Hello,

We supply pocket-money toys to a large toy brand. For next season it wants a pull-back toy car that jumps by itself and opens into a robot in the air. Please design it for 200,000 a year. The brand reopens our price every year, so we aim at no more than US$1.10 each ex works, without packing and tooling.

The closed car has to fit a pack bubble of 60 x 35 x 26 mm inside and weigh no more than 20 g. The robot should stand at least 45 mm tall, or it looks lost beside the others on the shelf. The brand wants no batteries.

It will be played with indoors, on smooth floors. One pull back of at most 450 mm should wind it fully. Let go, it should run at least 250 mm, then leap at least 200 mm forward with no ramp, obstacle or touch, and land upright more often than not. Afterwards a child closes it by hand, without tools, in whatever order the child goes about it.

Children are not gentle. One will lean on the roof of the closed car with 30 N. A finger will prise up the nose, or push a limb against the end of its travel, with 10 N. The toy is for ages three and up and has to pass EN 71-1.

Which processes and suppliers you use is up to you.

Regards

The designer's answer:

## What the leap asks for

At 1.3 m/s, a 200 mm leap lasts 0.15 s. That needs a rise of 29 mm (g t²/8), or 4.6 mJ for a 16 g car. The kick must also turn the car over, and it loses energy to the floor, so I want several times as much. The robot has to open within about 0.1 s.

The closed car becomes 53 mm long. Rear tyres are 13.6 mm in diameter, front wheels 10 mm, and the wheelbase is 29 mm.

## Choices that set the layout

| Question | Chosen | Rejected, and why |
|---|---|---|
| What opens? | The whole front swings 108° about a hinge in the rear roof | A hinge at the windscreen's foot: 15 mm up, with 22 mm of nose ahead even in a 60 mm car, it would stay below 40 mm |
| What kicks? | A bar with its own spring, cocked by hand | The drive spring: 4.9 N mm on a 31 mm bar gives 0.16 N, just the car's weight |
| What times the jump? | A cam on the mainspring's arbor | A cam driven from the axle: 285 mm is 6.7 wheel turns, so it needs more gears |
| How is it geared? | One path to wind, another to drive | A single path, see below |

## A short pull and a long run

Pulling back draws a floating idler into mesh, and the spring turns 0.667 times per wheel turn. Letting go draws in the drive gear instead, at 0.125. A 380 mm pull is 8.9 wheel turns, or 5.9 spring turns.

With 0.125 both ways, that pull would wind only 1.1 turns. With 0.667 both ways, the tyres would push with 0.33 N, twice the car's weight, and spin.

The mainspring strip is 0.1 x 2.2 x 313 mm and gives 0.76 N mm a turn. Set to 12.5 free turns, it reaches 4.9 N mm after a full pull. With 68 % assumed for the train, the axle gets 4.9 x 0.125 x 0.68 = 0.42 N mm, which is 0.06 N at the tyres. Without drag, 285 mm of that gives about 1.5 m/s; I count on 1.3.

## The kick

The bar turns on a 1.4 mm pin, and its tail forms the rear bumper. A spring of 0.55 mm wire with 17 turns holds about 19 N mm when cocked, so the tail starts with 19/31 = 0.6 N, four times the weight. Over 175° the torque falls to about 3 N mm, which gives about 34 mJ.

Two chassis brackets stop the bar. A 10 N push at the tail puts about 95 N on them (10 x 31/3.25), so each is tied to its pin lug by a gusset. The thrown bar then serves as the robot's front skid.

## Bar first, torso second

The kick should act on a closed car. The cam lifts one rocker: at 4° its hook has moved 0.6 mm and frees the bar, and at nearly 6° its toe has lifted the torso's pawl. The cam needs about 300° to free the bar: 300/360 x 8 x 42.7 = 285 mm of run.

Winding must not turn the cam backwards through the rocker, so a small wrap spring drives it one way and slips the other. After the jump the rocker drops and holds that spring open. The motor runs down while both latches stay free to be reset.

The pawl has its own spring and rides over its wall without moving the rocker, so either part can be closed first. Prising the nose with 10 N loads the pawl with 10 x 28/11.7 = 24 N. The 1.3 mm wall alone would see about 37 MPa at its foot, so it gets a gusset at each end.

## Torso, arms and links

The torso spring gives about 3 N mm, against some 0.7 N mm of weight. The car's sides are the arms. Each has a heel that runs on a guide of the rear shell, so pressing the torso down also folds the arms. 
The diagonal side links are cemented to the rear shell, laid back. Posed by hand, they would have to be laid back before the torso is shut, and 10 N at a tip would put 67 N on a stop of 0.98 mm², about 69 MPa. Now each link lies against a pad of the shell, 4.9 mm from its rivet. The pad sees 10 x 16.3/4.9 = 33 N on 8.4 mm², or 4 MPa; I assume that the cement bears 10. The rivet and its crush ribs hold the link while the cement sets, and the rivet keeps it on the car should the cement fail. The price is a robot with two limbs fewer to pose.

Separate fasteners would suit each place best. The price decides for one shoulder rivet at all six places, on arms, links and front wheels: every eye is 2.55 mm long under a 2.7 mm shoulder.

## Carrying a leaning child

With 30 N on the rear roof, each rear wheel carries about 14 N, 6.7 mm outside the motor's bearings. On a 1.2 mm axle that is 94/0.17 = 550 MPa. Soft C45 would bend, and even quenched and tempered C45 is only sure of about 490 MPa, so the axle is to be hardened further. The model doesn't name a hardness yet; it has to be set before release.

With the hand at the windscreen's top, each front wheel's rivet sees 11 N (30 x 22/29/2). A 3.6 mm boss would bear little over 7.4 N, and a snapped one would leave a child with a loose wheel and its steel rivet. The bosses are therefore 5.2 mm thick and bear (5.2/3.6)³ = 3 times as much, about 22 N. Some will be loaded until they break.

## Materials and processes

At 200,000 a year, steel moulds pay for all 24 different mouldings.

| Pieces | Material | Process and what it asks |
|---|---|---|
| Rear shell, cab, chassis | ABS | Moulded; side slides for the hinge bores, drafted walls |
| Arms, links | ABS | Moulded, drawn sideways, so bores need no slides |
| Chest, front wheels, rear hubs, motor case | ABS | Moulded; only the hubs need slides |
| Head | ABS | Moulded, sprayed silver |
| Jump bar, rocker, pawl | Acetal | Moulded; they slide and latch |
| Five gears, cam | Acetal and PA6, unlike in every mesh | Moulded, module 0.3, greased |
| Tyres | TPE | Moulded, stretched on |
| Rivets, cam pin, roof pin | C10C steel | Rivets and cam pin headed; all knurled and nickel plated |
| Axle, cross pin | C45 steel | Knurled, hardened and nickel plated |
| Seven small springs | Spring steel | Coiled |

The mainspring and five 1.4 x 4 mm screws are bought. There are no cables, boards or hoses.

## Assembly and service

1. Build the motor on its side, cement its case and add the timer.
2. Clip the motor into the chassis and drop in the rocker.
3. Cement and rivet the links to the rear shell. Join the torso to it, and the arms to the torso, in a jig, with hinges open and springs nearly slack.
4. Screw this body to the chassis from below.
5. Add the jump spring and bar, press in the cross pin, then press on the rear wheels.

With the bar thrown, four screws open the body from below, but the motor is cemented and is replaced whole.

## Check against the brief

| Target | Verdict |
|---|---|
| 60 x 35 x 26 mm closed | Met: 53 x 31.3 x 22.9 mm |
| 20 g | Met by estimate: 16 g |
| Robot 45 mm tall | Met: about 50 mm |
| No batteries | Met |
| Smooth floors | To be tested: the tyres must grip for a push of 0.06 N, 0.4 of the car's weight |
| Pull of at most 450 mm | Met: 380 mm |
| Run of 250 mm | Met by calculation: 285 mm |
| Leap of 200 mm | To be tested; estimate 230 to 300 mm |
| Opens in the air | To be tested; estimate 0.1 s, in a leap of at least 0.15 s |
| Upright more often than not | To be tested; estimate four in five |
| Closed by hand in any order | Met by design: bar and torso latch in either order, the torso folds the arms, and the links are fixed |
| 30 N on the roof | To be tested; estimates: 11 N on each front wheel's boss, which bears about 22, and 24 MPa in the drum case against 42. The axle, at 550 MPa, needs its hardness set first |
| 10 N under the nose | To be tested; estimate 22 MPa |
| 10 N on a limb | Missed: the door is at its limit; see below. The links' cement, estimated at 4 MPa against 10, is to be tested, and the stress in the bar's brackets at 95 N is still to be worked out |
| EN 71-1 | To be tested |
| 200,000 a year | Not shown: 27 mouldings a car make 5.4 million a year, for which cavities, cycle times and assembly hours must be worked out |
| US$1.10 | Not costed: quotes for pieces and assembly must be added up before moulds are ordered; served by the common rivet, one latch spring used twice, and arms and links without slides |

Other weak spots stay open. A pull under about 130 mm is probably too weak to trip the cam; the torque that the trip takes has to be worked out. Nothing steers the car, and three screws sit close to walls, so they must be moved if a driver can't reach them squarely.

Two things come next. The model that follows doesn't have them yet, and they hold up the release: the axle's hardness must be set, and the doors must be thickened until their bending sum for 10 N leaves as much in hand as the drum case has. The doors must still clear the shell when shut. The arm springs and the cab's ledges lie close inside them, so where the thickness can go has to be worked out.

design.py (build123d, millimetres) builds the pieces and their assembly, and ends with product, the parts list, where each made piece names the folder of its shop programs. Its other words: bodies: what moves as one, the first standing still; joins: how the copies of a body hold; joints: a tree, each at 0 in the pose drawn; flexible: thin and springy; stops: copies that meet at the end of a range; couples: gears, screws, belts and cables; followers: pushed along until they touch; rolls: how it runs on the floor; springs: their two ends; order: each copy with the way it comes from, and how far; show: about six seconds of the product at work; along: threaded on before the wire is fixed; yearly: how many are made in a year; spec: the ratings, loads, sizes and flows of such a product; drives: what moves each axis. Part 1 of 3:

FILE: design.py
"""Pull-back toy car that jumps by itself and opens into a robot.

x runs forward from the rear axle, z up from the floor, w outward to the right (w = -y).
Side outlines are (x, z), plans (x, w); a third number rounds that corner.
Angles count anticlockwise as seen from the right.
"""
from functools import cache
from math import acos, atan2, cos, degrees, dist, pi, radians, sin, sqrt, tan

from build123d import *


WALL, THIN_WALL = 1.4, 1
DRAFT, SHUT_OFF_LEAN = 0.7, 4  # of walls, and of edges along which a mould's halves shut on each other
PLAY, END_PLAY = 0.15, 0.1  # on the diameter of a running fit, and at each of its ends
CLOSE_PLAY = 0.08  # on the diameter of the fits that keep gears in mesh and doors flush
GRIP = 0.02  # on the diameter of a pressed steel part, whose knurl stands higher and bites
GLUE_PLAY = 0.05  # on the diameter of a cemented peg
LEAD_IN, END_CHAMFER = 0.2, 0.12  # of bores and of shafts
EDGE = 0.3

# Axes, all across the car
REAR_AXLE = (0, 6.8)
FRONT_AXLE = (29, 5)
LINK_PIVOT = (16.5, 9.6)
SHOULDER, SHOULDER_SWING, SHOULDER_OVERTRAVEL = (22.2, 12.3), 50, 1
BAR_PIVOT, BAR_SWING = (18, 2.9), 175  # its tail props the chassis up, so that the torso can be pressed shut on the table
ROOF_HINGE, TORSO_SWING, TORSO_OVERTRAVEL = (11.5, 19.9), 108, 3  # the doors' tails land on the roof before the hinge meets its own stop
ROCKER_PIVOT, ROCKER_SWING = (-7.6, 13), 8
PAWL_PIVOT, PAWL_SWING = (21.9, 8.2), 27

# Steel parts
RIVET_HEAD_D, RIVET_HEAD = 3, 0.8
RIVET_SHOULDER_D, RIVET_SHOULDER, RIVET_D, RIVET_SHANK = 2.1, 2.7, 1.5, 3.6  # pressed until its shoulder seats on the boss
RIVET_GRIP, RIVET_LEAD_IN, RIVET_BORE = 0.03, 0.1, RIVET_SHANK + 0.2
RIVET_SEAT = RIVET_SHOULDER - END_PLAY  # from the face under a rivet's head to its boss
RIVET_EYE = RIVET_SEAT - END_PLAY / 2  # the length of what turns on it
AXLE_D, AXLE_LENGTH = 1.2, 27
AXLE_SEAT_D, AXLE_COLLAR_D, AXLE_COLLAR = 1.4, 1.9, 0.6  # the pinion passes clear over the hub's knurl and stops on the collar
CROSS_PIN_D, CROSS_PIN_LENGTH = 1.4, 25
ROOF_PIN_D, ROOF_PIN_LENGTH = 1.2, 15.5
SCREW_D, SCREW_LENGTH, SCREW_HEAD_D, SCREW_HEAD = 1.4, 4, 2.7, 1.15  # pan-head tapping screw 1.4 x 4
PILOT_D, PILOT_DEPTH, SCREW_HOLE_D, SCREW_WELL_D, SCREW_BOSS_D = 1.1, 3.3, 1.6, 2.85, 4.9
SCREW_FLANGE, POST_D = 1.2, 3
SPIGOT = 0.5  # the front posts and the cab's post stand so deep in their bosses

# Rear shell
ROOF_Z, BELT_TOP, BELT_BOTTOM = 21.7, 16.3, 14.2
CABIN_FOOT, CABIN_TOP = (-11.9, 3.4, 11.35), (-10.7, 3.3, 10.4)  # rear x, front x, half width
BELT = (-12.2, 3.4, 12.3)
REAR_WINDOW_X = (-8.1, -0.8)
REAR_WINDOW = [(10.9, BELT_TOP), (11.52, BELT_TOP), (11.5, 16.85), (10.6, 21.85, 0.6), (9.4, 21.85), (9.4, 21.4), (10, 21.4)]  # (w, z)
RAIL_W, RAIL_TOP = 6.5, 22.9
RAIL_FOOT, RAIL_CREST = (-9.6, 5.5, 1), (-8.8, 4.4, 0.55)
RIBS, RIB_PITCH, RIB_X, RIB_WIDTH, RIB_HEIGHT = 4, 2.6, (-8.8, 2.3), 1.05, 0.65
TUNNEL_W, TUNNEL_BOTTOM = 8, 8.1
TUNNEL_FRONT = [(13.1, ROOF_Z, 1.7), (13.8, 12.4, 1)]  # behind the door; it leans for the mould's shut-off
TUNNEL_SIDE = [(2, ROOF_Z), *TUNNEL_FRONT, (14.9, 10.6), (16.5, 10.6), (16.5, TUNNEL_BOTTOM), (10.4, TUNNEL_BOTTOM), (4.2, 15.3), (2, 15.3)]
NOTCH_X, LUG_W, LUG_R = (7.8, 8.4), 5.5, 1.7
BEAD_W, BEAD = 8.4, [(3, 18.4), (9.2, 14.1), (9.4, 10.4), (4.4, 16), (3, 16)]
LEDGE_Z = 9.9
LEDGE = [(2.5, BELT_TOP), (4.7, BELT_TOP), (10.2, LEDGE_Z), (13.5, LEDGE_Z), (13.5, 8.9), (9.75, 8.9), (4.25, 15.3), (2.5, 15.3)]
SKIRT_W, SKIRT_LEAN, REAR_ARCH_R = 12.75, 2.5, 8.2
SKIRT = [(3.1, BELT_TOP), (5.7, BELT_TOP), (10.3, 9.8), (11.4, 9.6), (11.5, 6.2), (3.1, 6.2)]
TAIL_LAMP_Z, TAIL_LAMP = (10.1, 15.6), [(-11.9, 10.8, 0.6), (-7.2, 11.2, 0.6), (-7.2, 13, 0.6), (-11.9, 13, 0.6)]
LAMP_FOOT_TOP, LAMP_FOOT = 11.5, [(-12.2, BELT[2]), (-11, BELT[2]), (-11, 12.9), (-12.2, 12.9, 0.4)]  # a lip at its tail, only outside the belt
FRONT_POST, FRONT_POST_Z = (12.2, 10.8), 5.7
REAR_POST, REAR_POST_Z = (-9.9, 11.2), 8.7
LINK_BOSS_R, LINK_BOSS_W = 1.65, 6.85
LINK_PAD_TOP = 12.5  # the link is cemented to this pad on the ledge; the door's tail swings past above it
LINK_RAIL_X, LINK_RAIL_W, LINK_RAIL_BOTTOM = 19.5, 9.95, 7.2  # the rail ties the link's boss and the arm's guide to the front post
GUIDE_X, GUIDE_W, GUIDE_TOP, GUIDE_LEAN = 17.8, 8.9, 13.1, 12  # folds the arm by its heel as the torso is pressed down
GUIDE_OVERHANG, GUIDE_DWELL = 36, 0.4  # the shut heel lies under its nose, where slack in the latch hardly moves the arm
KEEPER_RIB_X, MOTOR_RIB_X, MOTOR_RIB_W = (-8.8, -6.4), (0.7, 1.9), (-5, 3.2)  # keep rocker and motor in their seats

# Side link
LINK_W, LINK_EYE_R, LINK_SEAT_W = (10.7, 13.1), 2.7, 12.6
LINK_BAR = [(14.2, 10.9), (5.9, 17.7), (4.1, 17.9, 0.5), (3.45, 18.7, 0.5), (3.45, 19.45, 0.4), (4.2, 20.15, 0.3)]
LINK_BLADE_W, LINK_BLADE = 12.4, [(5.2, 17.8), (10.7, LEDGE_Z), (15, LEDGE_Z), (15, 11.5), (6.2, 18.2)]
LINK_FIST_W, LINK_FIST = 8.7, [(3.5, 18.7, 0.3), (3.5, 19.4, 0.3), (4.1, 20, 0.2), (4.5, 19.9, 0.1), (4.7, 18.1, 0.1), (4, 18.1, 0.3)]
LINK_SEAT_D = 4
LINK_RIBS, LINK_RIB_D, LINK_RIB_LENGTH, LINK_PINCH = 3, 0.8, 1.3, 0.09  # crush ribs in the eye bed on the rivet's shoulder, and hold the link still while its cement sets

# Cab with bonnet and grille
CAB_W, CAB_BOTTOM, CAB_ROOF, CAB_REAR, COWL_Z = 6.9, 7.8, 21.4, 13.7, 15
SCREEN_X, SCREEN_BOW = (24.5, 22.4), 0.5  # at the cowl and at the roof
SCREEN = [(6.1, 15.1, 0.1), (5.95, 19.8, 0.3)]  # (w, z)
CAB_PLAN = [(CAB_REAR, CAB_W), (24.5, CAB_W), (36, 4.95), (38.7, 4.85, 0.4), (39.8, 3.5, 0.4)]
CAB_SIDE = [(14.6, 23), (CAB_REAR, 20.6), (CAB_REAR, 18.6), (18.3, 18.6), (18.4, 11), (21.5, CAB_BOTTOM), (26, CAB_BOTTOM), (27.6, 9.9), (41, 9.9), (41, 23)]
BONNET_SIDE = [(20, 7), (20, 15.6), (36.2, 14.6, 0.6), (39.8, 11.8, 0.5), (39.85, 7)]
BULGE_FOOT = [(24.3, 6.5), (35.3, 4.45)]
BULGE_CROWN = [(26.6, 5.4, 16.7), (34.3, 4.05, 15.15)]  # (x, w, z)
TONGUE_W, TONGUE = 1.5, [(23.6, 15.2), (23.6, 17.3), (25.4, 17.3, 1.2), (27.2, 16.4), (27.2, 15.2)]
TONGUE_LIP = ((23.6, 24.75), 17.75)  # from x to x, and its top: frames the tongue in the windscreen
GRILLE_W, GRILLE = 2.9, [(35.5, 15), (35.6, 14.5), (36.2, 14.4), (37.9, 12.9), (37.9, 12.7), (39.45, 11.5), (39.5, 9), (41, 9), (41, 15)]
HATCH_W, HATCH_X, HATCH_TOP, HATCH_R, HATCH_NOTCH = 4.8, (13.1, 20.8), 22.55, 30, (14.2, 0.8)
KNUCKLE_W, KNUCKLE_R = (2.5, 5.35), 1.6
SHOULDER_BOSS_D, SHOULDER_WEB_W = 3.5, 9.5
STOP_ORBIT, STOP_ANGLE, STOP_PEG_D, STOP_W = 4.4, -42, 2.4, 8  # the open arm's wing lands on this peg
DOOR_LEDGE_X = (14.3, 17.9)  # the shut arm's roof lands on this ledge
SPRING_PEG_ORBIT, SPRING_PEG_ANGLE, SPRING_PEG_D, SPRING_PEG_W = 3.9, 115, 1.2, 7.3
CHEST_SCREW_X, CHEST_TOP = 25.8, 10.5
HEAD_PEG_X, HEAD_PEG_D, HEAD_PEG_LENGTH = (31.4, 34.6), 1.3, 2.8
BOSS_ROOM = [(20, 9), (20, 16.2), (26.6, 16.2), (34.3, 14.65), (36.4, 13.6), (36.4, 9)]  # the bosses end within the bonnet
CAB_WEB = [(21.5, 11.3), (23.4, CHEST_TOP), (24.7, CHEST_TOP), (24.7, 14.6), (22.2, 20.3), (17.1, 20.3)]  # braces the post and seats the pawl's spring
PAWL_CAP_W, PAWL_CAP_LENGTH = (2.95, 3.95), 1.2  # a rib reaches into each slot of the chest and holds the pawl's journal down
PAWL_CAP = [(22.6, 10.8), (24.2, 14.6), (22.2, 20.3), (21.1, 20.3)]  # its root in the windscreen

# Arm: door, wing, lamp and bumper end. A facet is three corners (x, w, z).
WING_W, DECK_Z = 12, 11.85
ARM_SIDE = [(2.9, CAB_ROOF + 0.01, 0.6), (20, 11.95, 3.4), (20.1, 7), (21.3, 5.7), (25, 5.7), (29, DECK_Z - WALL), (41, DECK_Z - WALL), (41, CAB_ROOF + 0.01)]
ARM_INNER = [(0, 8.55), (14.1, 8.55), (14.1, 7.15), (24.5, 7.15), (36, 5.25), (42, 5.15), (42, 14), (0, 14)]
DOOR = [(0, 11, 15.2), (20, 11, 15.2), (20, 9.35, CAB_ROOF)]
DOOR_BEVEL = [(4.5, 9.2, 20.5), (13.5, 10.55, 15.55), (13.7, 10.8, 15.95)]  # along its slanted lower edge
QUARTER_LIGHT = [(24.4, 7.15, 15.2), (23.3, 11, 15.2), (22.3, 7.15, CAB_ROOF)]
WING_TOP = [(24, 7.2, 15.5), (24, 11, 15.3), (35.6, 5.2, 14.7)]
WING_BEVEL = [(14, 11, 15.4), (31, 11.5, 14.9), (14, 12, 14.6)]
LAMP_FACE = [(29.9, 11.9, 14.9), (35.6, 5.2, 14.7), (31.1, 11.9, 12)]
LAMP_SHELF = ((31, 34.8), (5, 11))
SIDE_WINDOW = [(20.5, 20, 0.3), (22.1, 16.1, 0.4), (15.1, 16, 0.3), (13.2, 17.4, 0.3), (12.8, 20, 0.3)]
QUARTER_PANE = [(7.4, 15.8, 0.2), (10.4, 15.8, 0.3), (9.4, 19.7, 0.5), (7.4, 19.7, 0.2)]  # (w, z)
LAMP, LAMP_RISE = [(30.15, 14.65, 0.5), (35.15, 14.5, 0.5), (35.9, 12.3, 0.5), (31.1, 12.1, 0.5)], 0.4
DOOR_VENTS, WING_VENTS = ((10.9, 19.2), 2.1, 0.8, 9.95), ((27, 13.7), 2.7, 0.9, WING_W)  # middle, length, pitch, w
VENT_WIDTH, VENT_DEPTH, PANE_RISE, PANE_BEVEL = 0.5, 0.3, 0.2, 20
SHOULDER_RECESS_D, SHOULDER_SEAT_W, SHOULDER_ROOM_D = 4.4, 11.3, 4.9
SHOULDER_SPLIT_W = SHOULDER_SEAT_W - RIVET_SEAT
FLARE_W, FRONT_ARCH_R, WELL_W = 12.5, 5.8, (9.3, 10.3)
FLARE = [(21.2, 6.2), (25.8, DECK_Z, 0.4), (34.8, DECK_Z - 0.1), (34.8, 6.2), (22.4, 5.4)]
WELL_BACK = [FLARE[-1], (26.1, 11.3), (34.7, 11.3), (34.7, 6), (30.5, 3.2, 2), (27.5, 3.2, 2), (25.5, 4.6)]
HEEL, HEEL_D = (21.45, 6.7), 2.2  # bears on the shell's guide; a rib ties it to the wheel's boss
WHEEL_BOSS_D, WHEEL_BOSS_W = 5.2, 7.75  # carries a child who leans on the windscreen's top
BUMPER_Z, BUMPER_STEP = (5.8, 7.5, 9.2, DECK_Z), 0.25
BUMPER = [(34.5, 5.2), (34.5, 12.8), (36.1, 12.9, 0.6), (38.2, 9.7, 12), (39.75, 6.1, 0.5), (38.6, 5.2)]
BUMPER_ROOM = [(35.7, 4), (35.8, 8.3), (36.8, 8.3), (37.4, 6.6), (37.5, 4)]

# Head, whose crown is the car's chin, and chest
HEAD_TOP, HEAD_W, HEAD_BOTTOM, FACE_Z = 9.9, 4.8, 2.4, 4.6
HEAD_PLAN = [(28.6, 4.2, 0.8), (33, HEAD_W), (38.5, HEAD_W - 0.1, 0.5), (39.5, 3.2, 0.5)]
HEAD_SIDE = [(28.6, 11), (28.7, 5.4), (29.5, FACE_Z), (32.3, FACE_Z), (32.9, HEAD_BOTTOM), (35, HEAD_BOTTOM), (39.5, 7.5), (39.6, 11)]
NECK_X, NECK_W, NECK_THICK = 27.3, (2.2, 3.4), 1.1  # two tabs that the chest holds in
HEAD_CHEEK = [(28, HEAD_W, 7.3), (40, HEAD_W, 7.3), (34, 2.2, HEAD_BOTTOM)]
CHIN_PANEL_W, CHIN_PANEL = (0.6, 2.2), [(39.2, HEAD_TOP), (39.15, 7.6), (36.1, 4.1), (36.1, HEAD_BOTTOM), (41, HEAD_BOTTOM), (41, HEAD_TOP)]  # sunk, on both sides of a crest
VISOR, MOUTH = [(31.2, 0.4), (31.3, 2.2), (32.1, 2.5), (31.9, 0.4)], ((29.9, 30.5), (-1.1, 1.1))
HEAD_ROOM_PLAN = [(29.7, 3.15), (33, HEAD_W - WALL), (37.7, HEAD_W - WALL), (38.3, 2.7)]
HEAD_ROOM_SIDE = [(29, 11), (29, FACE_Z + 1.2), (33.1, FACE_Z + 1.2), (33.6, HEAD_BOTTOM + WALL), (34.5, HEAD_BOTTOM + WALL), (38.4, 8), (38.4, 11)]
CHEST_PLAN = [(18.6, 5.3), (24, 5.3), (28.4, 4.55, 0.6)]
CHEST_SIDE = [(18.5, 11), (18.6, 6.3), (21.6, 6.3), (22.8, 4.9), (27.4, 4.7), (28.4, 5.8), (28.5, 11)]
CHEST_FLANK = [(17, 5.6, 7.6), (29, 5.6, 7.6), (23, 3.8, 4.7)]
CHEST_ROOM_PLAN = [(19.7, 4.1), (24, 4.1), (27.2, 3.5)]
CHEST_ROOM_SIDE = [(18, 11), (18, 7.3), (22.3, 7.3), (23.4, 6.1), (26.9, 5.9), (28, 7.1), (28, 11)]
BELLY_RIBS, BELLY_RIB_X, BELLY_RIB_PITCH, BELLY_RIB_SIZE = 3, 20.1, 1, (0.6, 6)
PAWL_BEARING_X = (19.5, 23.8)

# Wheels
TYRE_D, TYRE_W, HUB_BARREL_D, HUB_FACE_D, HUB_FACE_W = 2 * REAR_AXLE[1], (10.7, 14.9), 7.6, 8.6, (14.2, 15.6)
HUB_CAP_D, HUB_BOSS_D, HUB_BOSS_W, HUB_BEAD = 4.6, 3, 8.3, 0.3
TYRE_STRETCH = 0.25  # on the diameter of its bore
WHEEL_D, WHEEL_W, WHEEL_GROOVE_D, WHEEL_RECESS_D, WHEEL_SEAT_W = 2 * FRONT_AXLE[1], (10.5, 14.3), 8.4, 4.2, 13.55
SPOKES, SPOKE_SPAN, SPOKE_DEPTH = 3, 55, 0.25

# Chassis
DECK_X, DECK_W, DECK_THICK = (10.2, 20.3), (7.5, 13.4), 0.9
DECK = [(DECK_X[0], DECK_W[0]), (DECK_X[0], DECK_W[1], 0.9), (DECK_X[1], DECK_W[1], 0.5), (DECK_X[1], 4.6), (21, 4.2)]
DECK_UNDER = FRONT_POST_Z - DECK_THICK
DECK_RIB = (15.4, 19.4, 10)  # from x, to x, at w
SILL_BOTTOM, SILL_W, SCREW_BOSS_BOTTOM, PIN_LUG_W = 4, 12.3, 1.6, (9.15, DECK_W[1])
PIN_LUG = [(15.9, 4.9), (16.3, 1.3, 1.7), (20.2, 1.3, 1.8), (20.3, 4.9)]
PIT_Z, SIDE_W, SIDE_TOP, CHEEK_TOP = (3.1, 4.1), (6.9, 8), 7.9, 13.8
REAR_BEAM_X, REAR_BEAM_Z = (-11.6, -9.6), (6.1, 7.2)  # leaves the bar room to pass its hook
CHASSIS_SIDE = [(-11.4, REAR_BEAM_Z[0]), (-8.3, REAR_BEAM_Z[0]), (-7, DECK_UNDER), (12, DECK_UNDER), (12, FRONT_POST_Z), (10, SIDE_TOP), (-4.4, SIDE_TOP), (-5.4, CHEEK_TOP),
    (-10.1, CHEEK_TOP), (-10.3, REAR_BEAM_Z[1]), (-11.4, REAR_BEAM_Z[1])]
BAR_STOP_REACH, BAR_STOP_W = (2.2, 4.3), (6.1, 7.6, 9.2)  # from the cross pin; its outer part is low, under the arm's heel
BAR_STOP_X, BAR_STOP_TOP = (15.2, 20), 5.3  # its root, under the shell's rail
BAR_STOP_GUSSET = [(BAR_STOP_X[1], BAR_STOP_W[2]), (21.8, BAR_STOP_W[2]), (BAR_STOP_X[1], 11)]  # carries the bar's blow into the pin lug
BAR_STOP_GUSSET_THICK = 1.5
KEEPER_X, KEEPER_TOP, KEEPER_W = 17, 8.9, (2.9, 3.9)  # the wall that the torso's pawl hooks behind, with a gusset at each end
KEEPER = [(KEEPER_X, FRONT_POST_Z), (KEEPER_X, KEEPER_TOP), (17.6, KEEPER_TOP), (18.25, 8.2), (18.3, FRONT_POST_Z)]
JUMP_LEG_X = 12.5  # where the jump spring bears under the deck
CHEEK_WEB_X = (-11.2, -8.4)  # ties the rocker's cheek to the rear screw boss
LUG_WEB_W, LUG_WEB_BOTTOM = (9.3, 10.4), 2.6  # ties the pin lug to the screw boss
CLIP_W, CLIP_TOP, CLIP_THICK, CLIP_BARB = (-0.5, 3.1), 13.9, 1.05, 0.6  # holds the motor until the shell is on
CLIP_ROOM = 0.25  # under the barb's tip, so that it always clicks in; its catch slopes down to the motor and takes up the play

# Jump bar
BAR_Z, BAR_W, BAR_KNUCKLE_W = (1.3, 2.8), 6, (6.4, 9)
BAR_PLAN = [(-9.6, BAR_W), (0.5, BAR_W), (4.1, 7.2), (8.4, 7.2), (10.3, 8.1, 1), (13.7, 8.1), (14.6, BAR_KNUCKLE_W[1]), (15.9, BAR_KNUCKLE_W[1])]
BAR_WINDOW = ((-1, 4.1), (-3.1, 3.1), 0.8)  # takes the head's crown while the torso is shut over the thrown bar
TAIL_Z, TAIL = (4.55, 5.75), [(-13.2, 15, 0.5), (-10.6, 15, 0.6), (-8.5, 12.7)]
RISER_X, LIP_X, LIP_W = (-9.7, -8.5), -7.4, 2.2
LIP = [(RISER_X[1], TAIL_Z[0]), (LIP_X, TAIL_Z[0]), (LIP_X - 0.05, TAIL_Z[0] + 0.4), (LIP_X - 0.7, TAIL_Z[1]), (RISER_X[1], TAIL_Z[1])]
BAR_RIB = [(9.4, BAR_Z[0]), (BAR_PIVOT[0], BAR_Z[0]), (BAR_PIVOT[0], 4.4), (12, 4.3), (9.4, BAR_Z[1])]  # behind each knuckle
BAR_SEAT_Z, BAR_SEAT_X, BAR_SEAT_W = 2.2, (12.6, 14.3), (-BAR_KNUCKLE_W[0], -4.9)  # for the spring's leg

# Pull-back motor, about the rear axle. Teeth, journals, mainspring, clutch and cam get a light silicone grease
MODULE, PRESSURE_ANGLE, BACKLASH, MESH_GAP = 0.3, 20, 0.035, 0.02
DEDENDUM, UNSHIFTED_TEETH, SHIFT_PER_TOOTH = 1.4, 18, 0.038  # modules; smaller gears are shifted outward, against undercut
PINION_TEETH, CLUSTER_TEETH, IDLER_TEETH, DRIVE_TEETH, SPRING_TEETH = 10, (15, 10), 10, (16, 12), (15, 40)
CLUSTER_ANGLE, ARBOR = 66, (8.4, 4)
FREE_GAP = 0.08  # between the tips of a floating gear that has dropped out and those of its mate
JOURNAL_D, ARBOR_D = 1, (1.4, 2.2)
SLEEVE_D, DIVIDER_BORE = 3.6, 3.2  # only the rim of the pinion's sleeve runs on the divider; the vestige of its gate turns freely in the bore
WINDING_PLANE, MIDDLE_PLANE, DIVIDER_W, POWER_PLANE = (-4.9, -3.3), (-2.9, -1.9), (-1.8, -0.7), (-0.6, 0.4)
CLUSTER_STEP = MIDDLE_PLANE[0] - PLAY
IDLER_POST, IDLER_POST_D = (5.6, 6.65), 0.9  # keeps the idler in its plane
SADDLE = [(-1.7, 0), (1.7, 0), (1.7, 2.7), (-1.7, 2.7)]  # bears on the axle as far out as the other case half
CASE_W, CASE_WALL = (-6.1, 3.9), 1
CASE_BASE = [(-3, -2.7), (14.9, -2.7, 0.6), (14.9, 0.3, 0.6), (7.6, 9.2), (6, 14.6, 1.55), (1, 9), (-1.5, 7), (-1.5, 5.7), (-3, 5.7)]
CASE_PEGS, CASE_PEG_D, CASE_PEG_LENGTH = [(3.2, -1.15), (5.5, 11.2)], 1.2, 3
DRUM_R, DRUM_OUTER_R, DRUM_MOUTH = 4.7, 6.1, 6
DRUM_RECESSES, RECESS_HOOK = 4, 20  # the spring's loop hangs behind an undercut flank, and is drawn out of it only as the spring goes solid
AXLE_ROOM = [(-1.9, -1.7), (1.5, -1.7), (1.7, 0.2), (3, 1.5), (3, 6.5), (-0.4, 6.5), (-1.9, 4.2)]
STRIP, STRIP_W, STRIP_LOOP_R, SPRING_HUB_D = 0.1, (0.5, 2.7), 0.35, 3
PACKED_TURNS, STRIP_PITCH, FREE_TURNS = 12, 0.11, 12.5  # run down, it presses on the drum's wall, with one more turn in to the hub
FULL_PULL, STEEL_MODULUS = 380, 206000

# Timer and latches
CAM_R, CAM_W = 1.7, (4.05, 5.35)
CAM_LEAD_IN = 0.4  # on the cam's rim and on the rocker's arm, so that the lobe always slips in beside the arm
CAM_RISE = [(0, 4.8), (25, 4.35), (55, 3.85), (110, 3.3), (175, 2.7), (215, 2.2), (250, CAM_R)]  # degrees before the step, and radius
CAM_PIN_D, CAM_PIN_W, CAM_PIN_SHANK_D, CAM_PIN_HEAD_D = 1.8, (0.8, 3.95, 6.25, 6.65), 1, 2.6  # w of its tip, shoulder, neck and head
CLUTCH_SEAT_D, CLUTCH_SEAT_W, CLUTCH_GROOVE = 2.4, 4.75, 0.35
CLUTCH_LEGS, CLUTCH_LEG_ANGLES = (1.5, 2), (150, -48)  # the first drives the cam; the second meets the finger's face squarely, and opens the clutch
CLUTCH_GRIP = 0.05  # the clutch spring's free bore is so much smaller than the cam pin
ROCKER_W, ROCKER_Z, ROCKER_SHAFT_D, ROCKER_JOURNAL_D = (5.5, 6.7), (12.2, 14.3), 2.6, 1.6
FINGER_R, FINGER_WIDTH = 2.7, 0.7  # the cocked bar's lip holds the finger so far from the arbor
TOE_X, TOE_Z = (13.3, 14.6, 17.7), (8, 9)
ROCKER_ARCH = [(9.1, 14.2), (10.1, 13.8), (11, 12.4), (TOE_X[0], TOE_Z[0]), (TOE_X[1], TOE_Z[0]), (TOE_X[1], 9.6), (11.2, 15.1), (9.4, 15.6), (0.6, ROCKER_Z[1])]
BAR_HOOK_DEPTH = 0.6
BAR_HOOK = [(-8.1, 12.7), (LIP_X, TAIL_Z[0]), (LIP_X - BAR_HOOK_DEPTH, TAIL_Z[0]), (LIP_X - BAR_HOOK_DEPTH, 4.3), (-6.6, 3.1), (-5.9, 3.1), (-6.9, 12.7)]
PAWL_W, PAWL_JOURNAL_D, PAWL_JOURNAL_W = 2.7, 1.6, 4
PAWL_Z, PAWL_HOOK_DEPTH = (9.05, 10.5), 1.3  # the hook bears level with the pivot, so that no pull lifts it
PAWL = [(21.9, 7.5), (20.6, 7.6), (19.9, PAWL_Z[0]), (KEEPER_X, PAWL_Z[0], 0.1), (KEEPER_X, KEEPER_TOP - PAWL_HOOK_DEPTH), (16.5, KEEPER_TOP - PAWL_HOOK_DEPTH),
    (15.05, 9.2), (15, 11.1, 0.5), (16.3, 11.1), (16.9, PAWL_Z[1]), (20.2, PAWL_Z[1]), (21.7, 10.2), (22.6, 8.3)]
PAWL_STUD, PAWL_STUD_D, PAWL_STUD_W = (15.7, 10.4), 1.2, 5.35  # the rocker's toe lifts it
LATCH_SPRING_X, LATCH_SPRING_W, PAWL_SPRING_X = -1, sum(ROCKER_W) / 2, 18.7
LATCH_WIRE, LATCH_SPRING_D, LATCH_COILS, LATCH_FREE, LATCH_FITTED = 0.16, 2.6, 8, 11, 6
SPRING_PEG = [(-0.95, 0), (0.95, 0), (0.45, 1.3), (-0.45, 1.3)]

# Torsion springs: wire, mean radius, whole turns, pitch, preload left when open
JUMP_SPRING = dict(wire=0.55, radius=1.45, turns=17, pitch=0.63, preload=35)  # 19 N mm cocked, once the coil has shifted on its pin
TORSO_SPRING = dict(wire=0.3, radius=1.1, turns=10, pitch=0.39, preload=45)
ARM_SPRING = dict(wire=0.25, radius=2, turns=5, pitch=0.33, preload=25)
CLUTCH_SPRING = dict(wire=0.2, radius=0.99, turns=5, pitch=0.22, crank=0.4)  # wraps tight as the car runs; slips at 0.4 N mm when wound, or held by its outer leg


def polar(centre, radius, angle):
    return (centre[0] + radius * cos(radians(angle)), centre[1] + radius * sin(radians(angle)))


def bearing(a, b):
    """The direction from a to b."""
    return degrees(atan2(b[1] - a[1], b[0] - a[0]))


def apex(a, from_a, b, from_b):
    """The point at these distances from a and b, to the left of the line between them."""
    span = dist(a, b)
    return polar(a, from_a, bearing(a, b) + degrees(acos((from_a**2 + span**2 - from_b**2) / (2 * from_a * span))))


def shift(teeth):
    return SHIFT_PER_TOOTH * max(UNSHIFTED_TEETH - teeth, 0)


def centres(teeth, other):
    """The distance between two shifted gears in mesh."""
    spread = sqrt(1 + 26.076 * (shift(teeth) + shift(other)) / (teeth + other)) - 1  # the handbook's short form for 20 degree teeth
    return MODULE * (teeth + other) / 2 * (1 + spread / 6.519) + MESH_GAP


def tip(teeth):
    return MODULE * (teeth / 2 + 1 + shift(teeth))


def apart(teeth, other):
    return tip(teeth) + tip(other) + FREE_GAP


def meshed(phase, teeth, at, other_teeth, other_at):
    """The angle at which a gear stands in mesh with one that stands at phase."""
    line = bearing(at, other_at)
    return line + 180 + 180 / other_teeth + (line - phase) * teeth / other_teeth


# The gear train. Pulling back draws the idler into mesh, letting go the drive gear; both drop out to coast.
ORIGIN = (0, 0)
CLUSTER = polar(ORIGIN, centres(PINION_TEETH, CLUSTER_TEETH[0]), CLUSTER_ANGLE)
IDLER_IN, IDLER_OUT = (apex(CLUSTER, centres(CLUSTER_TEETH[0], IDLER_TEETH), ARBOR, reach(IDLER_TEETH, SPRING_TEETH[0])) for reach in (centres, apart))
DRIVE_IN, DRIVE_OUT = (apex(CLUSTER, reach(CLUSTER_TEETH[1], DRIVE_TEETH[0]), ARBOR, centres(DRIVE_TEETH[1], SPRING_TEETH[1])) for reach in (centres, apart))
CLUSTER_PHASE = meshed(0, PINION_TEETH, ORIGIN, CLUSTER_TEETH[0], CLUSTER)
IDLER_PHASE = meshed(CLUSTER_PHASE, CLUSTER_TEETH[0], CLUSTER, IDLER_TEETH, IDLER_OUT)
DRIVE_PHASE = meshed(CLUSTER_PHASE, CLUSTER_TEETH[1], CLUSTER, DRIVE_TEETH[0], DRIVE_IN)
ARBOR_PHASE = meshed(DRIVE_PHASE, DRIVE_TEETH[1], DRIVE_IN, SPRING_TEETH[1], ARBOR) % (360 / SPRING_TEETH[1])
STOP_PEG = polar(SHOULDER, STOP_ORBIT, STOP_ANGLE)
CEILING = ROOF_Z - WALL
PAWL_SPRING_TOP = PAWL_Z[1] + LATCH_FITTED
PIT_X = (CASE_BASE[0][0] - END_PLAY, CASE_BASE[1][0] + END_PLAY)
BARB = (CASE_BASE[0][0] + CLIP_BARB, REAR_AXLE[1] + CASE_BASE[-1][1] + CLIP_ROOM)
CLIP_TONGUE_X = (PIT_X[0] - EDGE, BARB[0] - (CLIP_TOP - BARB[1]) * tan(radians(SHUT_OFF_LEAN)))  # the steel that forms the barb, run on to the clip's top

# The mainspring's radius at each half turn, from the hub out; it takes 7 turns before it is solid, and a full pull gives it 5.9
HUB_COIL, PACK_COIL = (SPRING_HUB_D + STRIP) / 2, DRUM_R - STRIP / 2 - PACKED_TURNS * STRIP_PITCH
STRIP_RADII = [HUB_COIL, HUB_COIL, *[PACK_COIL + k * STRIP_PITCH / 2 for k in range(2 * PACKED_TURNS + 1)]]
STRIP_LENGTH = sum(pi * (a + b) / 2 for a, b in zip(STRIP_RADII, STRIP_RADII[1:]))
STRIP_LOOP = (DRUM_R - STRIP + STRIP_LOOP_R, 0)


def in_car(point):
    """A point of the motor as (x, z) of the car."""
    return (REAR_AXLE[0] + point[0], REAR_AXLE[1] + point[1])


def side(w):
    return Plane.XZ.offset(w)


def level(z):
    return Plane.XY.offset(z)


def across(x):
    """The plane at x for outlines given as (w, z); it faces the tail."""
    return Plane((x, 0, 0), x_dir=(0, -1, 0), z_dir=(-1, 0, 0))


def outline(plane, corners):
    points = [corner[:2] for corner in corners]
    anticlockwise = sum(a[0] * b[1] - a[1] * b[0] for a, b in zip(points, points[1:] + points[:1])) > 0
    with BuildSketch(plane) as face:
        Polygon(*(points if anticlockwise else points[::-1]), align=None)
        for u, v, radius in (corner for corner in corners if len(corner) > 2):
            fillet(face.vertices().sort_by_distance((u, v, 0))[0], radius)
    return face.sketch


def plan(z, corners):
    return outline(level(z), [(x, -w, *radius) for x, w, *radius in corners])


def both(corners):
    """The right half of a plan, completed by its left half."""
    return [*corners, *[(x, -w, *radius) for x, w, *radius in reversed(corners)]]


def box(us, vs, *radius):
    return [(us[0], vs[0], *radius), (us[1], vs[0], *radius), (us[1], vs[1], *radius), (us[0], vs[1], *radius)]


def slab(rear, front, half, inset=0, radius=0.7):
    return box((rear + inset, front - inset), (inset - half, half - inset), radius)


def disc(plane, centre, d):
    with BuildSketch(plane) as face:
        with Locations(centre):
            Circle(d / 2)
    return face.sketch


def spot(z, centre, d):
    """A circle in plan about (x, w)."""
    return disc(level(z), (centre[0], -centre[1]), d)


def oblong(plane, a, b, d):
    with BuildSketch(plane) as face:
        with Locations(((a[0] + b[0]) / 2, (a[1] + b[1]) / 2)):
            SlotCenterToCenter(dist(a, b), d, rotation=bearing(a, b))
    return face.sketch


def facet(corners, inset=0):
    """The plane through three corners (x, w, z), facing out of the car and set in by inset."""
    a, b, c = (Vector(x, -w, z) for x, w, z in corners)
    normal = (b - a).cross(c - a).normalized()
    return Plane(a, z_dir=normal if normal.dot(a - Vector(20, 0, 9)) > 0 else -normal).offset(-inset)


def drafted(sketch, length, angle=DRAFT):
    """An extrusion whose sides lean in by the angle."""
    start = sketch.face()
    way = start.normal_at() * (1 if length > 0 else -1)
    with BuildPart() as body:
        extrude(start, length)
        draft(body.faces() - body.faces().filter_by(Plane(start)), Plane(start.center(), z_dir=way), angle)
    return body.part


def bore(plane, centre, d, depth, lead=LEAD_IN):
    """A hole with a lead-in, from the plane down into the piece."""
    r = d / 2
    with BuildPart() as hole:
        revolve(outline(Plane.XZ, [(0, 0), (r + lead, 0), (r, -lead), (r, -depth), (0, -depth)]), Axis.Z)
    return plane.location * Pos(*centre) * hole.part


def rivet_bore(w, centre):
    """The hole that grips a rivet's shank, in a boss that ends at w."""
    return bore(side(w), centre, RIVET_D - RIVET_GRIP, RIVET_BORE, RIVET_LEAD_IN)


def spigot_seat(z, centre):
    """The socket for the end of a post, in a boss whose top is at z."""
    return bore(level(z), (centre[0], -centre[1]), POST_D + CLOSE_PLAY, SPIGOT)


def top_edges(builder, axis=Axis.Z):
    return builder.faces().sort_by(axis)[-1].edges()


def outer_edges(builder):
    return builder.faces().sort_by(Axis.Y)[0].edges()


def pair(part):
    return [part, mirror(part, Plane.XZ, mode=Mode.PRIVATE)]


def roof_rail():
    with BuildPart() as rail:
        loft([plan(z, [(rear, RAIL_W - half), (front - 0.6, RAIL_W - half), (front, RAIL_W - half / 2), (front, RAIL_W + half / 2),
            (front - 0.6, RAIL_W + half), (rear, RAIL_W + half)])
              for z, (rear, front, half) in ((ROOF_Z - 0.1, RAIL_FOOT), (RAIL_TOP, RAIL_CREST))], ruled=True)
        fillet(top_edges(rail), 0.2)
    return rail.part


def shell_flank():
    """What stands on the right side of the rear shell: skirt, ledge, tail lamp, window, posts, link boss and the arm's guide."""
    skirt_face = Plane((0, -SKIRT_W, SKIRT[-1][1]), z_dir=(0, -cos(radians(SKIRT_LEAN)), sin(radians(SKIRT_LEAN))))
    with BuildPart() as skirt:
        extrude(outline(side(SKIRT_W - 2), SKIRT), 3)
        split(bisect_by=skirt_face, keep=Keep.BOTTOM)
        split(bisect_by=skirt_face.offset(-WALL), keep=Keep.TOP)
        fillet([edge for edge in skirt.faces().sort_by(Axis(skirt_face.origin, skirt_face.z_dir))[-1].edges() if edge.center().X > 4 and edge.center().Z > 7], EDGE)
        extrude(disc(side(10), REAR_AXLE, 2 * REAR_ARCH_R), 4, mode=Mode.SUBTRACT)
    with BuildPart() as lamp:
        add(drafted(plan(TAIL_LAMP_Z[0], TAIL_LAMP), TAIL_LAMP_Z[1] - TAIL_LAMP_Z[0]))
        fillet(top_edges(lamp), EDGE)
        extrude(plan(TAIL_LAMP_Z[0], LAMP_FOOT), LAMP_FOOT_TOP - TAIL_LAMP_Z[0])
    with BuildPart() as post:
        add(drafted(spot(REAR_POST_Z, REAR_POST, POST_D), CEILING - REAR_POST_Z + 0.2, -DRAFT))
        loft([plan(TAIL_LAMP_Z[1] - 0.6, slab(*CABIN_FOOT, 0.3)), plan(ROOF_Z, slab(*CABIN_TOP, 0.4))], ruled=True, mode=Mode.INTERSECT)
        add(drafted(spot(REAR_POST_Z, REAR_POST, POST_D), TAIL_LAMP_Z[1] - REAR_POST_Z - 0.4, -DRAFT))
    with BuildPart() as bead:
        extrude(outline(side(TUNNEL_W - 0.6), BEAD), 2)
        split(bisect_by=facet([(0, BEAD_W, 10), (10, BEAD_W, 10), (0, BEAD_W - 0.1, 19)]), keep=Keep.BOTTOM)
        fillet(bead.edges().sort_by_distance((6, -BEAD_W, 16.4))[0], 0.35)
    inner, outer = TUNNEL_W - 0.9, LINK_SEAT_W - RIVET_SEAT
    touch = polar(HEEL, (HEEL_D - CLOSE_PLAY) / 2, 180 - GUIDE_OVERHANG)  # stands out by the shoulder's play, which the arm's spring takes up
    nose = polar(touch, GUIDE_DWELL, 90 - GUIDE_OVERHANG)
    with BuildPart() as guide:
        add(drafted(plan(LINK_RAIL_BOTTOM, box((GUIDE_X, HEEL[0]), (inner, GUIDE_W))), GUIDE_TOP - LINK_RAIL_BOTTOM))
        for angle in (GUIDE_LEAN, -GUIDE_OVERHANG):
            split(bisect_by=Plane((nose[0], 0, nose[1]), z_dir=(cos(radians(angle)), 0, sin(radians(angle)))), keep=Keep.BOTTOM)
    with BuildPart() as flank:
        extrude(outline(side(TUNNEL_W - 0.6), LEDGE), SKIRT_W - TUNNEL_W - 0.3)
        extrude(outline(side(TUNNEL_W - 0.6), box((LEDGE[2][0], LEDGE[3][0]), (LEDGE_Z - EDGE, LINK_PAD_TOP))), LINK_W[0] - TUNNEL_W + 0.6)
        add([skirt.part, bead.part])
        add(drafted(spot(FRONT_POST_Z - SPIGOT, FRONT_POST, POST_D), LEDGE_Z - FRONT_POST_Z + SPIGOT, -DRAFT))
        extrude(disc(side(LINK_BOSS_W), LINK_PIVOT, 2 * LINK_BOSS_R), outer - LINK_BOSS_W)
        extrude(outline(side(inner), box((FRONT_POST[0], LINK_RAIL_X), (LINK_RAIL_BOTTOM, LINK_PIVOT[1]))), LINK_RAIL_W - inner)
        add(guide.part)
        add(lamp.part)
        add(post.part)
        extrude(outline(across(REAR_WINDOW_X[1]), REAR_WINDOW), REAR_WINDOW_X[1] - REAR_WINDOW_X[0])
        add(roof_rail())
        lug = [(NOTCH_X[0] - 1, ROOF_Z), (ROOF_HINGE[0] + LUG_R, ROOF_Z, LUG_R), (ROOF_HINGE[0] + LUG_R, ROOF_HINGE[1] - LUG_R, LUG_R - 0.1),
            (ROOF_HINGE[0] - LUG_R, ROOF_HINGE[1] - LUG_R), (NOTCH_X[0] - 1, CEILING)]
        extrude(outline(side(LUG_W), lug), TUNNEL_W - LUG_W - 0.7)
        add(drafted(plan(CEILING + 0.1, box(KEEPER_RIB_X, (SIDE_W[0] - 0.05, SIDE_W[1] + 0.05))), ROCKER_PIVOT[1] + ROCKER_JOURNAL_D / 2 + END_PLAY - CEILING))
    return flank.part

@cache
def make_rear_shell():
    with BuildPart() as cabin:
        loft([plan(BELT_TOP - 0.2, slab(*CABIN_FOOT)), plan(ROOF_Z, slab(*CABIN_TOP))], ruled=True)
        fillet(top_edges(cabin), 0.5)
    with BuildPart() as belt:
        add(drafted(plan(BELT_BOTTOM, slab(*BELT)), BELT_TOP - BELT_BOTTOM, 2 * DRAFT))
        fillet(top_edges(belt), 0.4)
    with BuildPart() as tunnel:
        extrude(outline(side(0), TUNNEL_SIDE), TUNNEL_W + 1, both=True)
        add(drafted(plan(TUNNEL_BOTTOM, box((-2, 24), (-TUNNEL_W, TUNNEL_W))), 15), mode=Mode.INTERSECT)
    with BuildPart() as rib:
        extrude(oblong(level(ROOF_Z - 0.1), (RIB_X[0] + RIB_WIDTH / 2, 0), (RIB_X[1] - RIB_WIDTH / 2, 0), RIB_WIDTH), RIB_HEIGHT + 0.1)
        fillet(top_edges(rib), 0.4)
    with BuildPart() as shell:
        add([cabin.part, belt.part, tunnel.part])
        loft([plan(BELT_BOTTOM - 0.1, slab(*CABIN_FOOT, 0.8)), plan(BELT_TOP - 0.6, slab(*CABIN_FOOT, WALL - 0.1)),
            plan(CEILING, slab(*CABIN_TOP, WALL - 0.2))], ruled=True, mode=Mode.SUBTRACT)
        add(drafted(plan(TUNNEL_BOTTOM - 3, box((0, 24), (THIN_WALL - TUNNEL_W, TUNNEL_W - THIN_WALL))), CEILING - TUNNEL_BOTTOM + 3), mode=Mode.SUBTRACT)
        extrude(outline(side(0), [(NOTCH_X[0], ROOF_Z), (NOTCH_X[1], CEILING + 0.3), (NOTCH_X[1], 20), (15, 20), (15, ROOF_Z)]), LUG_W, both=True, mode=Mode.SUBTRACT)
        add(pair(shell_flank()))
        with GridLocations(0, RIB_PITCH, 1, RIBS):
            add(rib.part)
        add(drafted(plan(CEILING + 0.1, box(MOTOR_RIB_X, MOTOR_RIB_W)), in_car(DRIVE_OUT)[1] + tip(DRIVE_TEETH[0]) + PLAY + CASE_WALL - CEILING - 0.1))
        pocket = (LATCH_SPRING_X, LATCH_SPRING_W)
        extrude(spot(CEILING + 0.1, pocket, LATCH_SPRING_D + 0.3 + 2 * THIN_WALL), -1.3)
        add(bore(-level(CEILING - 1.2), pocket, LATCH_SPRING_D + 0.3, 1.2, EDGE), mode=Mode.SUBTRACT)
        for post, z in ((FRONT_POST, FRONT_POST_Z - SPIGOT), (REAR_POST, REAR_POST_Z)):
            add(pair(bore(-level(z), post, PILOT_D, PILOT_DEPTH)), mode=Mode.SUBTRACT)
        add(pair(rivet_bore(LINK_SEAT_W - RIVET_SEAT, LINK_PIVOT)), mode=Mode.SUBTRACT)
        add(pair(bore(side(TUNNEL_W - 0.1), ROOF_HINGE, ROOF_PIN_D - GRIP, 3)), mode=Mode.SUBTRACT)
    return shell.part


@cache
def make_right_link():
    tip_corner = LINK_BAR[-1][:2]
    crest = polar(LINK_PIVOT, LINK_EYE_R, bearing(LINK_PIVOT, tip_corner) - degrees(acos(LINK_EYE_R / dist(LINK_PIVOT, tip_corner))))
    with BuildPart() as link:
        extrude(outline(side(LINK_W[0]), [*LINK_BAR, crest, LINK_PIVOT]), LINK_W[1] - LINK_W[0])
        extrude(disc(side(LINK_W[0]), LINK_PIVOT, 2 * LINK_EYE_R), LINK_W[1] - LINK_W[0])
        fillet(outer_edges(link), 0.25)
        extrude(outline(side(LINK_W[0]), LINK_BLADE), LINK_BLADE_W - LINK_W[0])
        extrude(outline(side(LINK_FIST_W), LINK_FIST), LINK_W[0] - LINK_FIST_W + 0.5)
        extrude(disc(side(LINK_SEAT_W), LINK_PIVOT, LINK_SEAT_D), -RIVET_EYE)
        add(bore(side(LINK_W[1]), LINK_PIVOT, RIVET_HEAD_D + 0.3, LINK_W[1] - LINK_SEAT_W), mode=Mode.SUBTRACT)
        add(bore(side(LINK_SEAT_W), LINK_PIVOT, RIVET_SHOULDER_D + END_PLAY, 3, RIVET_LEAD_IN), mode=Mode.SUBTRACT)
        for k in range(LINK_RIBS):
            place = polar(LINK_PIVOT, (RIVET_SHOULDER_D - LINK_PINCH + LINK_RIB_D) / 2, k * 360 / LINK_RIBS)
            add(on_axis(place, LINK_SEAT_W - RIVET_EYE) * shaft(LINK_RIB_D, 0, LINK_RIB_LENGTH, LEAD_IN))
    return link.part


def make_left_link():
    with BuildPart() as link:
        add(mirror(make_right_link(), Plane.XZ, mode=Mode.PRIVATE))
    return link.part


def cab_section(z, inset=0):
    """The plan of the cab at the height z, with its bowed windscreen."""
    front = SCREEN_X[0] + (SCREEN_X[1] - SCREEN_X[0]) * (z - COWL_Z) / (CAB_ROOF - COWL_Z) - inset
    half = CAB_W - (z - CAB_BOTTOM) * tan(radians(DRAFT)) - inset
    rear = CAB_REAR - 2
    with BuildSketch(level(z)) as section:
        with BuildLine():
            Polyline((front, half), (rear, half), (rear, -half), (front, -half))
            ThreePointArc((front, -half), (front + SCREEN_BOW, 0), (front, half))
        make_face()
    return section.sketch


def bonnet_plan():
    return drafted(plan(CAB_BOTTOM, both(CAB_PLAN)), 10)


def bonnet_form():
    with BuildPart() as bonnet:
        add(bonnet_plan())
        extrude(outline(side(0), [(CAB_REAR, 7), (CAB_REAR, BONNET_SIDE[1][1]), *BONNET_SIDE[1:]]), 8, both=True, mode=Mode.INTERSECT)
        fillet([edge for edge in bonnet.edges() if min(corner.Z for corner in edge.vertices()) > 11 and edge.center().X > 24.6 and abs(edge.center().Y) > 3], EDGE)
    return bonnet.part


def bonnet_room():
    with BuildPart() as room:
        add(drafted(plan(CAB_BOTTOM - 0.1, both([(CAB_REAR - 2, CAB_W - WALL), *[(x - 0.3 * k * WALL, w - WALL) for k, (x, w, *_) in enumerate(CAB_PLAN[1:])]])), 9))
        extrude(outline(side(0), [(CAB_REAR - 2, 7), (CAB_REAR - 2, 14.6), *[(x - 0.4 * k * WALL, z - WALL) for k, (x, z, *_) in enumerate(BONNET_SIDE[1:])]]),
            8, both=True, mode=Mode.INTERSECT)
    return room.part


def bulge(drop=0):
    """The raised panel of the bonnet; dropped, the hollow under it."""
    (rear_x, rear_w, rear_z), (front_x, front_w, front_z) = BULGE_CROWN
    crown = facet([(rear_x, rear_w, rear_z), (rear_x, -rear_w, rear_z), (front_x, 0, front_z)], drop)
    with BuildPart() as panel:
        add(drafted(plan(14.3 - drop, both([(x + way * drop, w - drop) for (x, w), way in zip(BULGE_FOOT, (1, -1))])), 3, 22))
        split(bisect_by=crown, keep=Keep.BOTTOM)
        split(bisect_by=Plane((rear_x + drop, 0, rear_z - drop / 2), z_dir=(-1, 0, 0.9)), keep=Keep.BOTTOM)
        if not drop:
            fillet(panel.faces().sort_by(Axis(crown.origin, crown.z_dir))[-1].edges(), 0.2)
    return panel.part


@cache
def make_cab():
    with BuildPart() as cabin:
        loft([cab_section(COWL_Z), cab_section(CAB_ROOF)], ruled=True)
        fillet([edge for edge in cabin.edges() if edge.center().Z > COWL_Z + 1 and edge.center().X > CAB_REAR], 0.45)
    with BuildPart() as screen:
        loft([cab_section(COWL_Z, -PANE_RISE), cab_section(CAB_ROOF, -PANE_RISE)], ruled=True)
        extrude(outline(across(27), [*SCREEN, *[(-w, z, radius) for w, z, radius in reversed(SCREEN)]]), 6, mode=Mode.INTERSECT)
    with BuildPart() as hatch:
        with BuildSketch(side(0)):
            with BuildLine():
                Polyline((HATCH_X[1], CAB_ROOF - 0.05), (HATCH_X[1], CAB_ROOF - 0.25), (HATCH_X[0], CAB_ROOF - 0.25), (HATCH_X[0] + 0.3, HATCH_TOP))
                RadiusArc((HATCH_X[0] + 0.3, HATCH_TOP), (HATCH_X[1], CAB_ROOF - 0.05), HATCH_R)
            make_face()
        extrude(amount=HATCH_W + 1, both=True)
        add(drafted(plan(CAB_ROOF - 0.25, box((10, 23), (-HATCH_W, HATCH_W))), 2, 18), mode=Mode.INTERSECT)
        fillet(hatch.edges().group_by(Axis.Z)[-1], EDGE)
    with BuildPart() as tongue:
        extrude(outline(side(0), TONGUE), TONGUE_W, both=True)
        fillet([edge for edge in tongue.edges() if abs(edge.center().Y) > 1 and edge.center().Z > TONGUE[3][1]], EDGE)
        add(drafted(plan(COWL_Z, box(TONGUE_LIP[0], (-TONGUE_W - EDGE, TONGUE_W + EDGE), 0.2)), TONGUE_LIP[1] - COWL_Z, 2 * DRAFT))
    with BuildPart() as flank:
        extrude(disc(side(KNUCKLE_W[0]), ROOF_HINGE, 2 * KNUCKLE_R), KNUCKLE_W[1] - KNUCKLE_W[0])
        extrude(outline(side(KNUCKLE_W[0]), [(ROOF_HINGE[0], ROOF_HINGE[1] - KNUCKLE_R), (CAB_REAR + 2, CAB_ROOF - WALL), (CAB_REAR + 2, CAB_ROOF - 0.1),
            (ROOF_HINGE[0], CAB_ROOF - 0.1)]), KNUCKLE_W[1] - KNUCKLE_W[0])
        extrude(disc(side(CAB_W - 0.5), SHOULDER, SHOULDER_BOSS_D), SHOULDER_SPLIT_W - CAB_W + 0.5)
        extrude(disc(side(CAB_W - 0.5), STOP_PEG, STOP_PEG_D), STOP_W - CAB_W + 0.5)
        landing = [(x, CAB_ROOF - WALL - (SHOULDER[0] - x) * tan(radians(SHOULDER_OVERTRAVEL))) for x in DOOR_LEDGE_X]
        extrude(outline(side(CAB_W - 0.5), [*landing, *[(x, CAB_SIDE[2][1]) for x in reversed(DOOR_LEDGE_X)]]), STOP_W - CAB_W + 0.5)
    with BuildPart() as bosses:
        add(drafted(spot(CHEST_TOP - SPIGOT, (CHEST_SCREW_X, 0), POST_D), 7, -DRAFT))
        add(drafted(oblong(level(HEAD_TOP), *[(x, 0) for x in HEAD_PEG_X], POST_D + 0.1), 7, -DRAFT))
        extrude(outline(side(0), BOSS_ROOM), 3, both=True, mode=Mode.INTERSECT)
    peg = [(PAWL_SPRING_X + u, PAWL_SPRING_TOP - v) for u, v in (*SPRING_PEG[:1], *SPRING_PEG[:0:-1])]
    with BuildPart() as web:
        extrude(outline(side(0), [*CAB_WEB, (CAB_WEB[-1][0], PAWL_SPRING_TOP), *peg, (CAB_WEB[0][0], PAWL_SPRING_TOP)]), THIN_WALL, both=True)
        add(drafted(plan(CHEST_TOP, box((15, 26), (-0.45, 0.45))), 10, -DRAFT), mode=Mode.INTERSECT)
    cap_z = PAWL_PIVOT[1] + PAWL_JOURNAL_D / 2 + END_PLAY
    with BuildPart() as cap:
        extrude(outline(side(0), [*[(PAWL_PIVOT[0] + way * PAWL_CAP_LENGTH / 2, cap_z) for way in (-1, 1)], *PAWL_CAP]), CAB_W)
        add(drafted(plan(cap_z, box((15, 26), PAWL_CAP_W)), 12, -DRAFT), mode=Mode.INTERSECT)
    with BuildPart() as cab:
        add([cabin.part, screen.part, bonnet_form(), bulge() & bonnet_plan(), tongue.part])
        extrude(outline(side(0), CAB_SIDE), 8, both=True, mode=Mode.INTERSECT)
        loft([cab_section(COWL_Z - 1.5, WALL), cab_section(CAB_ROOF - WALL, WALL)], ruled=True, mode=Mode.SUBTRACT)
        add([bonnet_room(), bulge(WALL)], mode=Mode.SUBTRACT)
        extrude(outline(side(0), GRILLE), GRILLE_W, both=True, mode=Mode.SUBTRACT)
        add([hatch.part, *pair(flank.part)])
        extrude(plan(CAB_ROOF - 2, box((12, HATCH_NOTCH[0]), (-HATCH_NOTCH[1], HATCH_NOTCH[1]))), 4, mode=Mode.SUBTRACT)
        add([bosses.part, web.part, *pair(cap.part)])
        add(bore(-level(CHEST_TOP - SPIGOT), (CHEST_SCREW_X, 0), PILOT_D, PILOT_DEPTH + 0.5), mode=Mode.SUBTRACT)
        for x in HEAD_PEG_X:
            add(bore(-level(HEAD_TOP), (x, 0), HEAD_PEG_D + GLUE_PLAY, HEAD_PEG_LENGTH + 0.6), mode=Mode.SUBTRACT)
        add(pair(rivet_bore(SHOULDER_SPLIT_W, SHOULDER)), mode=Mode.SUBTRACT)
        add(pair(bore(side(KNUCKLE_W[1]), ROOF_HINGE, ROOF_PIN_D + CLOSE_PLAY, 3.5)), mode=Mode.SUBTRACT)
    return cab.part


def door_form(inset=0):
    """The upper half of the right arm, or with inset the room in it."""
    with BuildPart() as door:
        extrude(plan(13, box((1, 26), (ARM_INNER[2][1] - inset, 13))), CAB_ROOF - inset - 13)
        split(bisect_by=facet(DOOR, inset), keep=Keep.BOTTOM)
        split(bisect_by=facet(QUARTER_LIGHT, inset), keep=Keep.BOTTOM)
        if not inset:
            fillet([edge for edge in door.edges() if edge.center().Z > 14 and edge.center().X > 2], 0.45)
            split(bisect_by=facet(DOOR_BEVEL), keep=Keep.BOTTOM)
    return door.part


def wing_form(inset=0):
    """The lower half of the right arm, or with inset the room in it."""
    with BuildPart() as wing:
        extrude(plan(5, box((12, 41), (4, WING_W - inset))), 12)
        for corners in (WING_TOP, WING_BEVEL, LAMP_FACE):
            split(bisect_by=facet(corners, inset), keep=Keep.BOTTOM)
        if not inset:
            fillet(wing.faces().sort_by_distance((34, -10, 13))[0].edges().filter_by(lambda edge: edge.center().Z > 6 and edge.center().Y < -5), EDGE)
    return wing.part


def pane(corners, view, face, rise):
    """A bevelled panel that stands on the facet, with these corners as seen in the view."""
    base = facet(face, 0.1)
    seen = [view.from_local_coords(corner[:2]) for corner in corners]
    spots = [base.to_local_coords(point + view.z_dir * (base.origin - point).dot(base.z_dir) / view.z_dir.dot(base.z_dir)) for point in seen]
    with BuildPart() as panel:
        add(drafted(outline(base, [(point.X, point.Y, corner[2]) for point, corner in zip(spots, corners)]), rise + 0.1, PANE_BEVEL))
    return panel.part


def bumper_tier(step):
    bottom, top = BUMPER_Z[2 - step], BUMPER_Z[3 - step]
    back = step * BUMPER_STEP
    with BuildPart() as tier:
        extrude(plan(bottom, [(x - back * (x > BUMPER[0][0]), w - back * (w > 9), *radius) for x, w, *radius in BUMPER]), top - bottom)
        add(drafted(outline(side(BUMPER[0][1] - 0.1), box((30, 42), (BUMPER_Z[0], BUMPER_Z[-1]))), 9), mode=Mode.INTERSECT)
        faces = tier.faces().sort_by(Axis.Z)
        rims = [[edge for edge in face.edges() if edge.center().X > BUMPER[0][0] + 0.1 and edge.center().Y < -BUMPER[0][1] - 0.1] for face in (faces[0], faces[-1])]
        chamfer(rims[0] + rims[1] * (step == 0), BUMPER_STEP - 0.02)
    return tier.part


def vents(middle, length, pitch, w):
    with BuildPart() as slots:
        with BuildSketch(side(w - VENT_DEPTH)):
            with Locations(middle), GridLocations(0, pitch, 1, 2):
                RectangleRounded(length, VENT_WIDTH, 0.15)
        extrude(amount=1)
    return slots.part
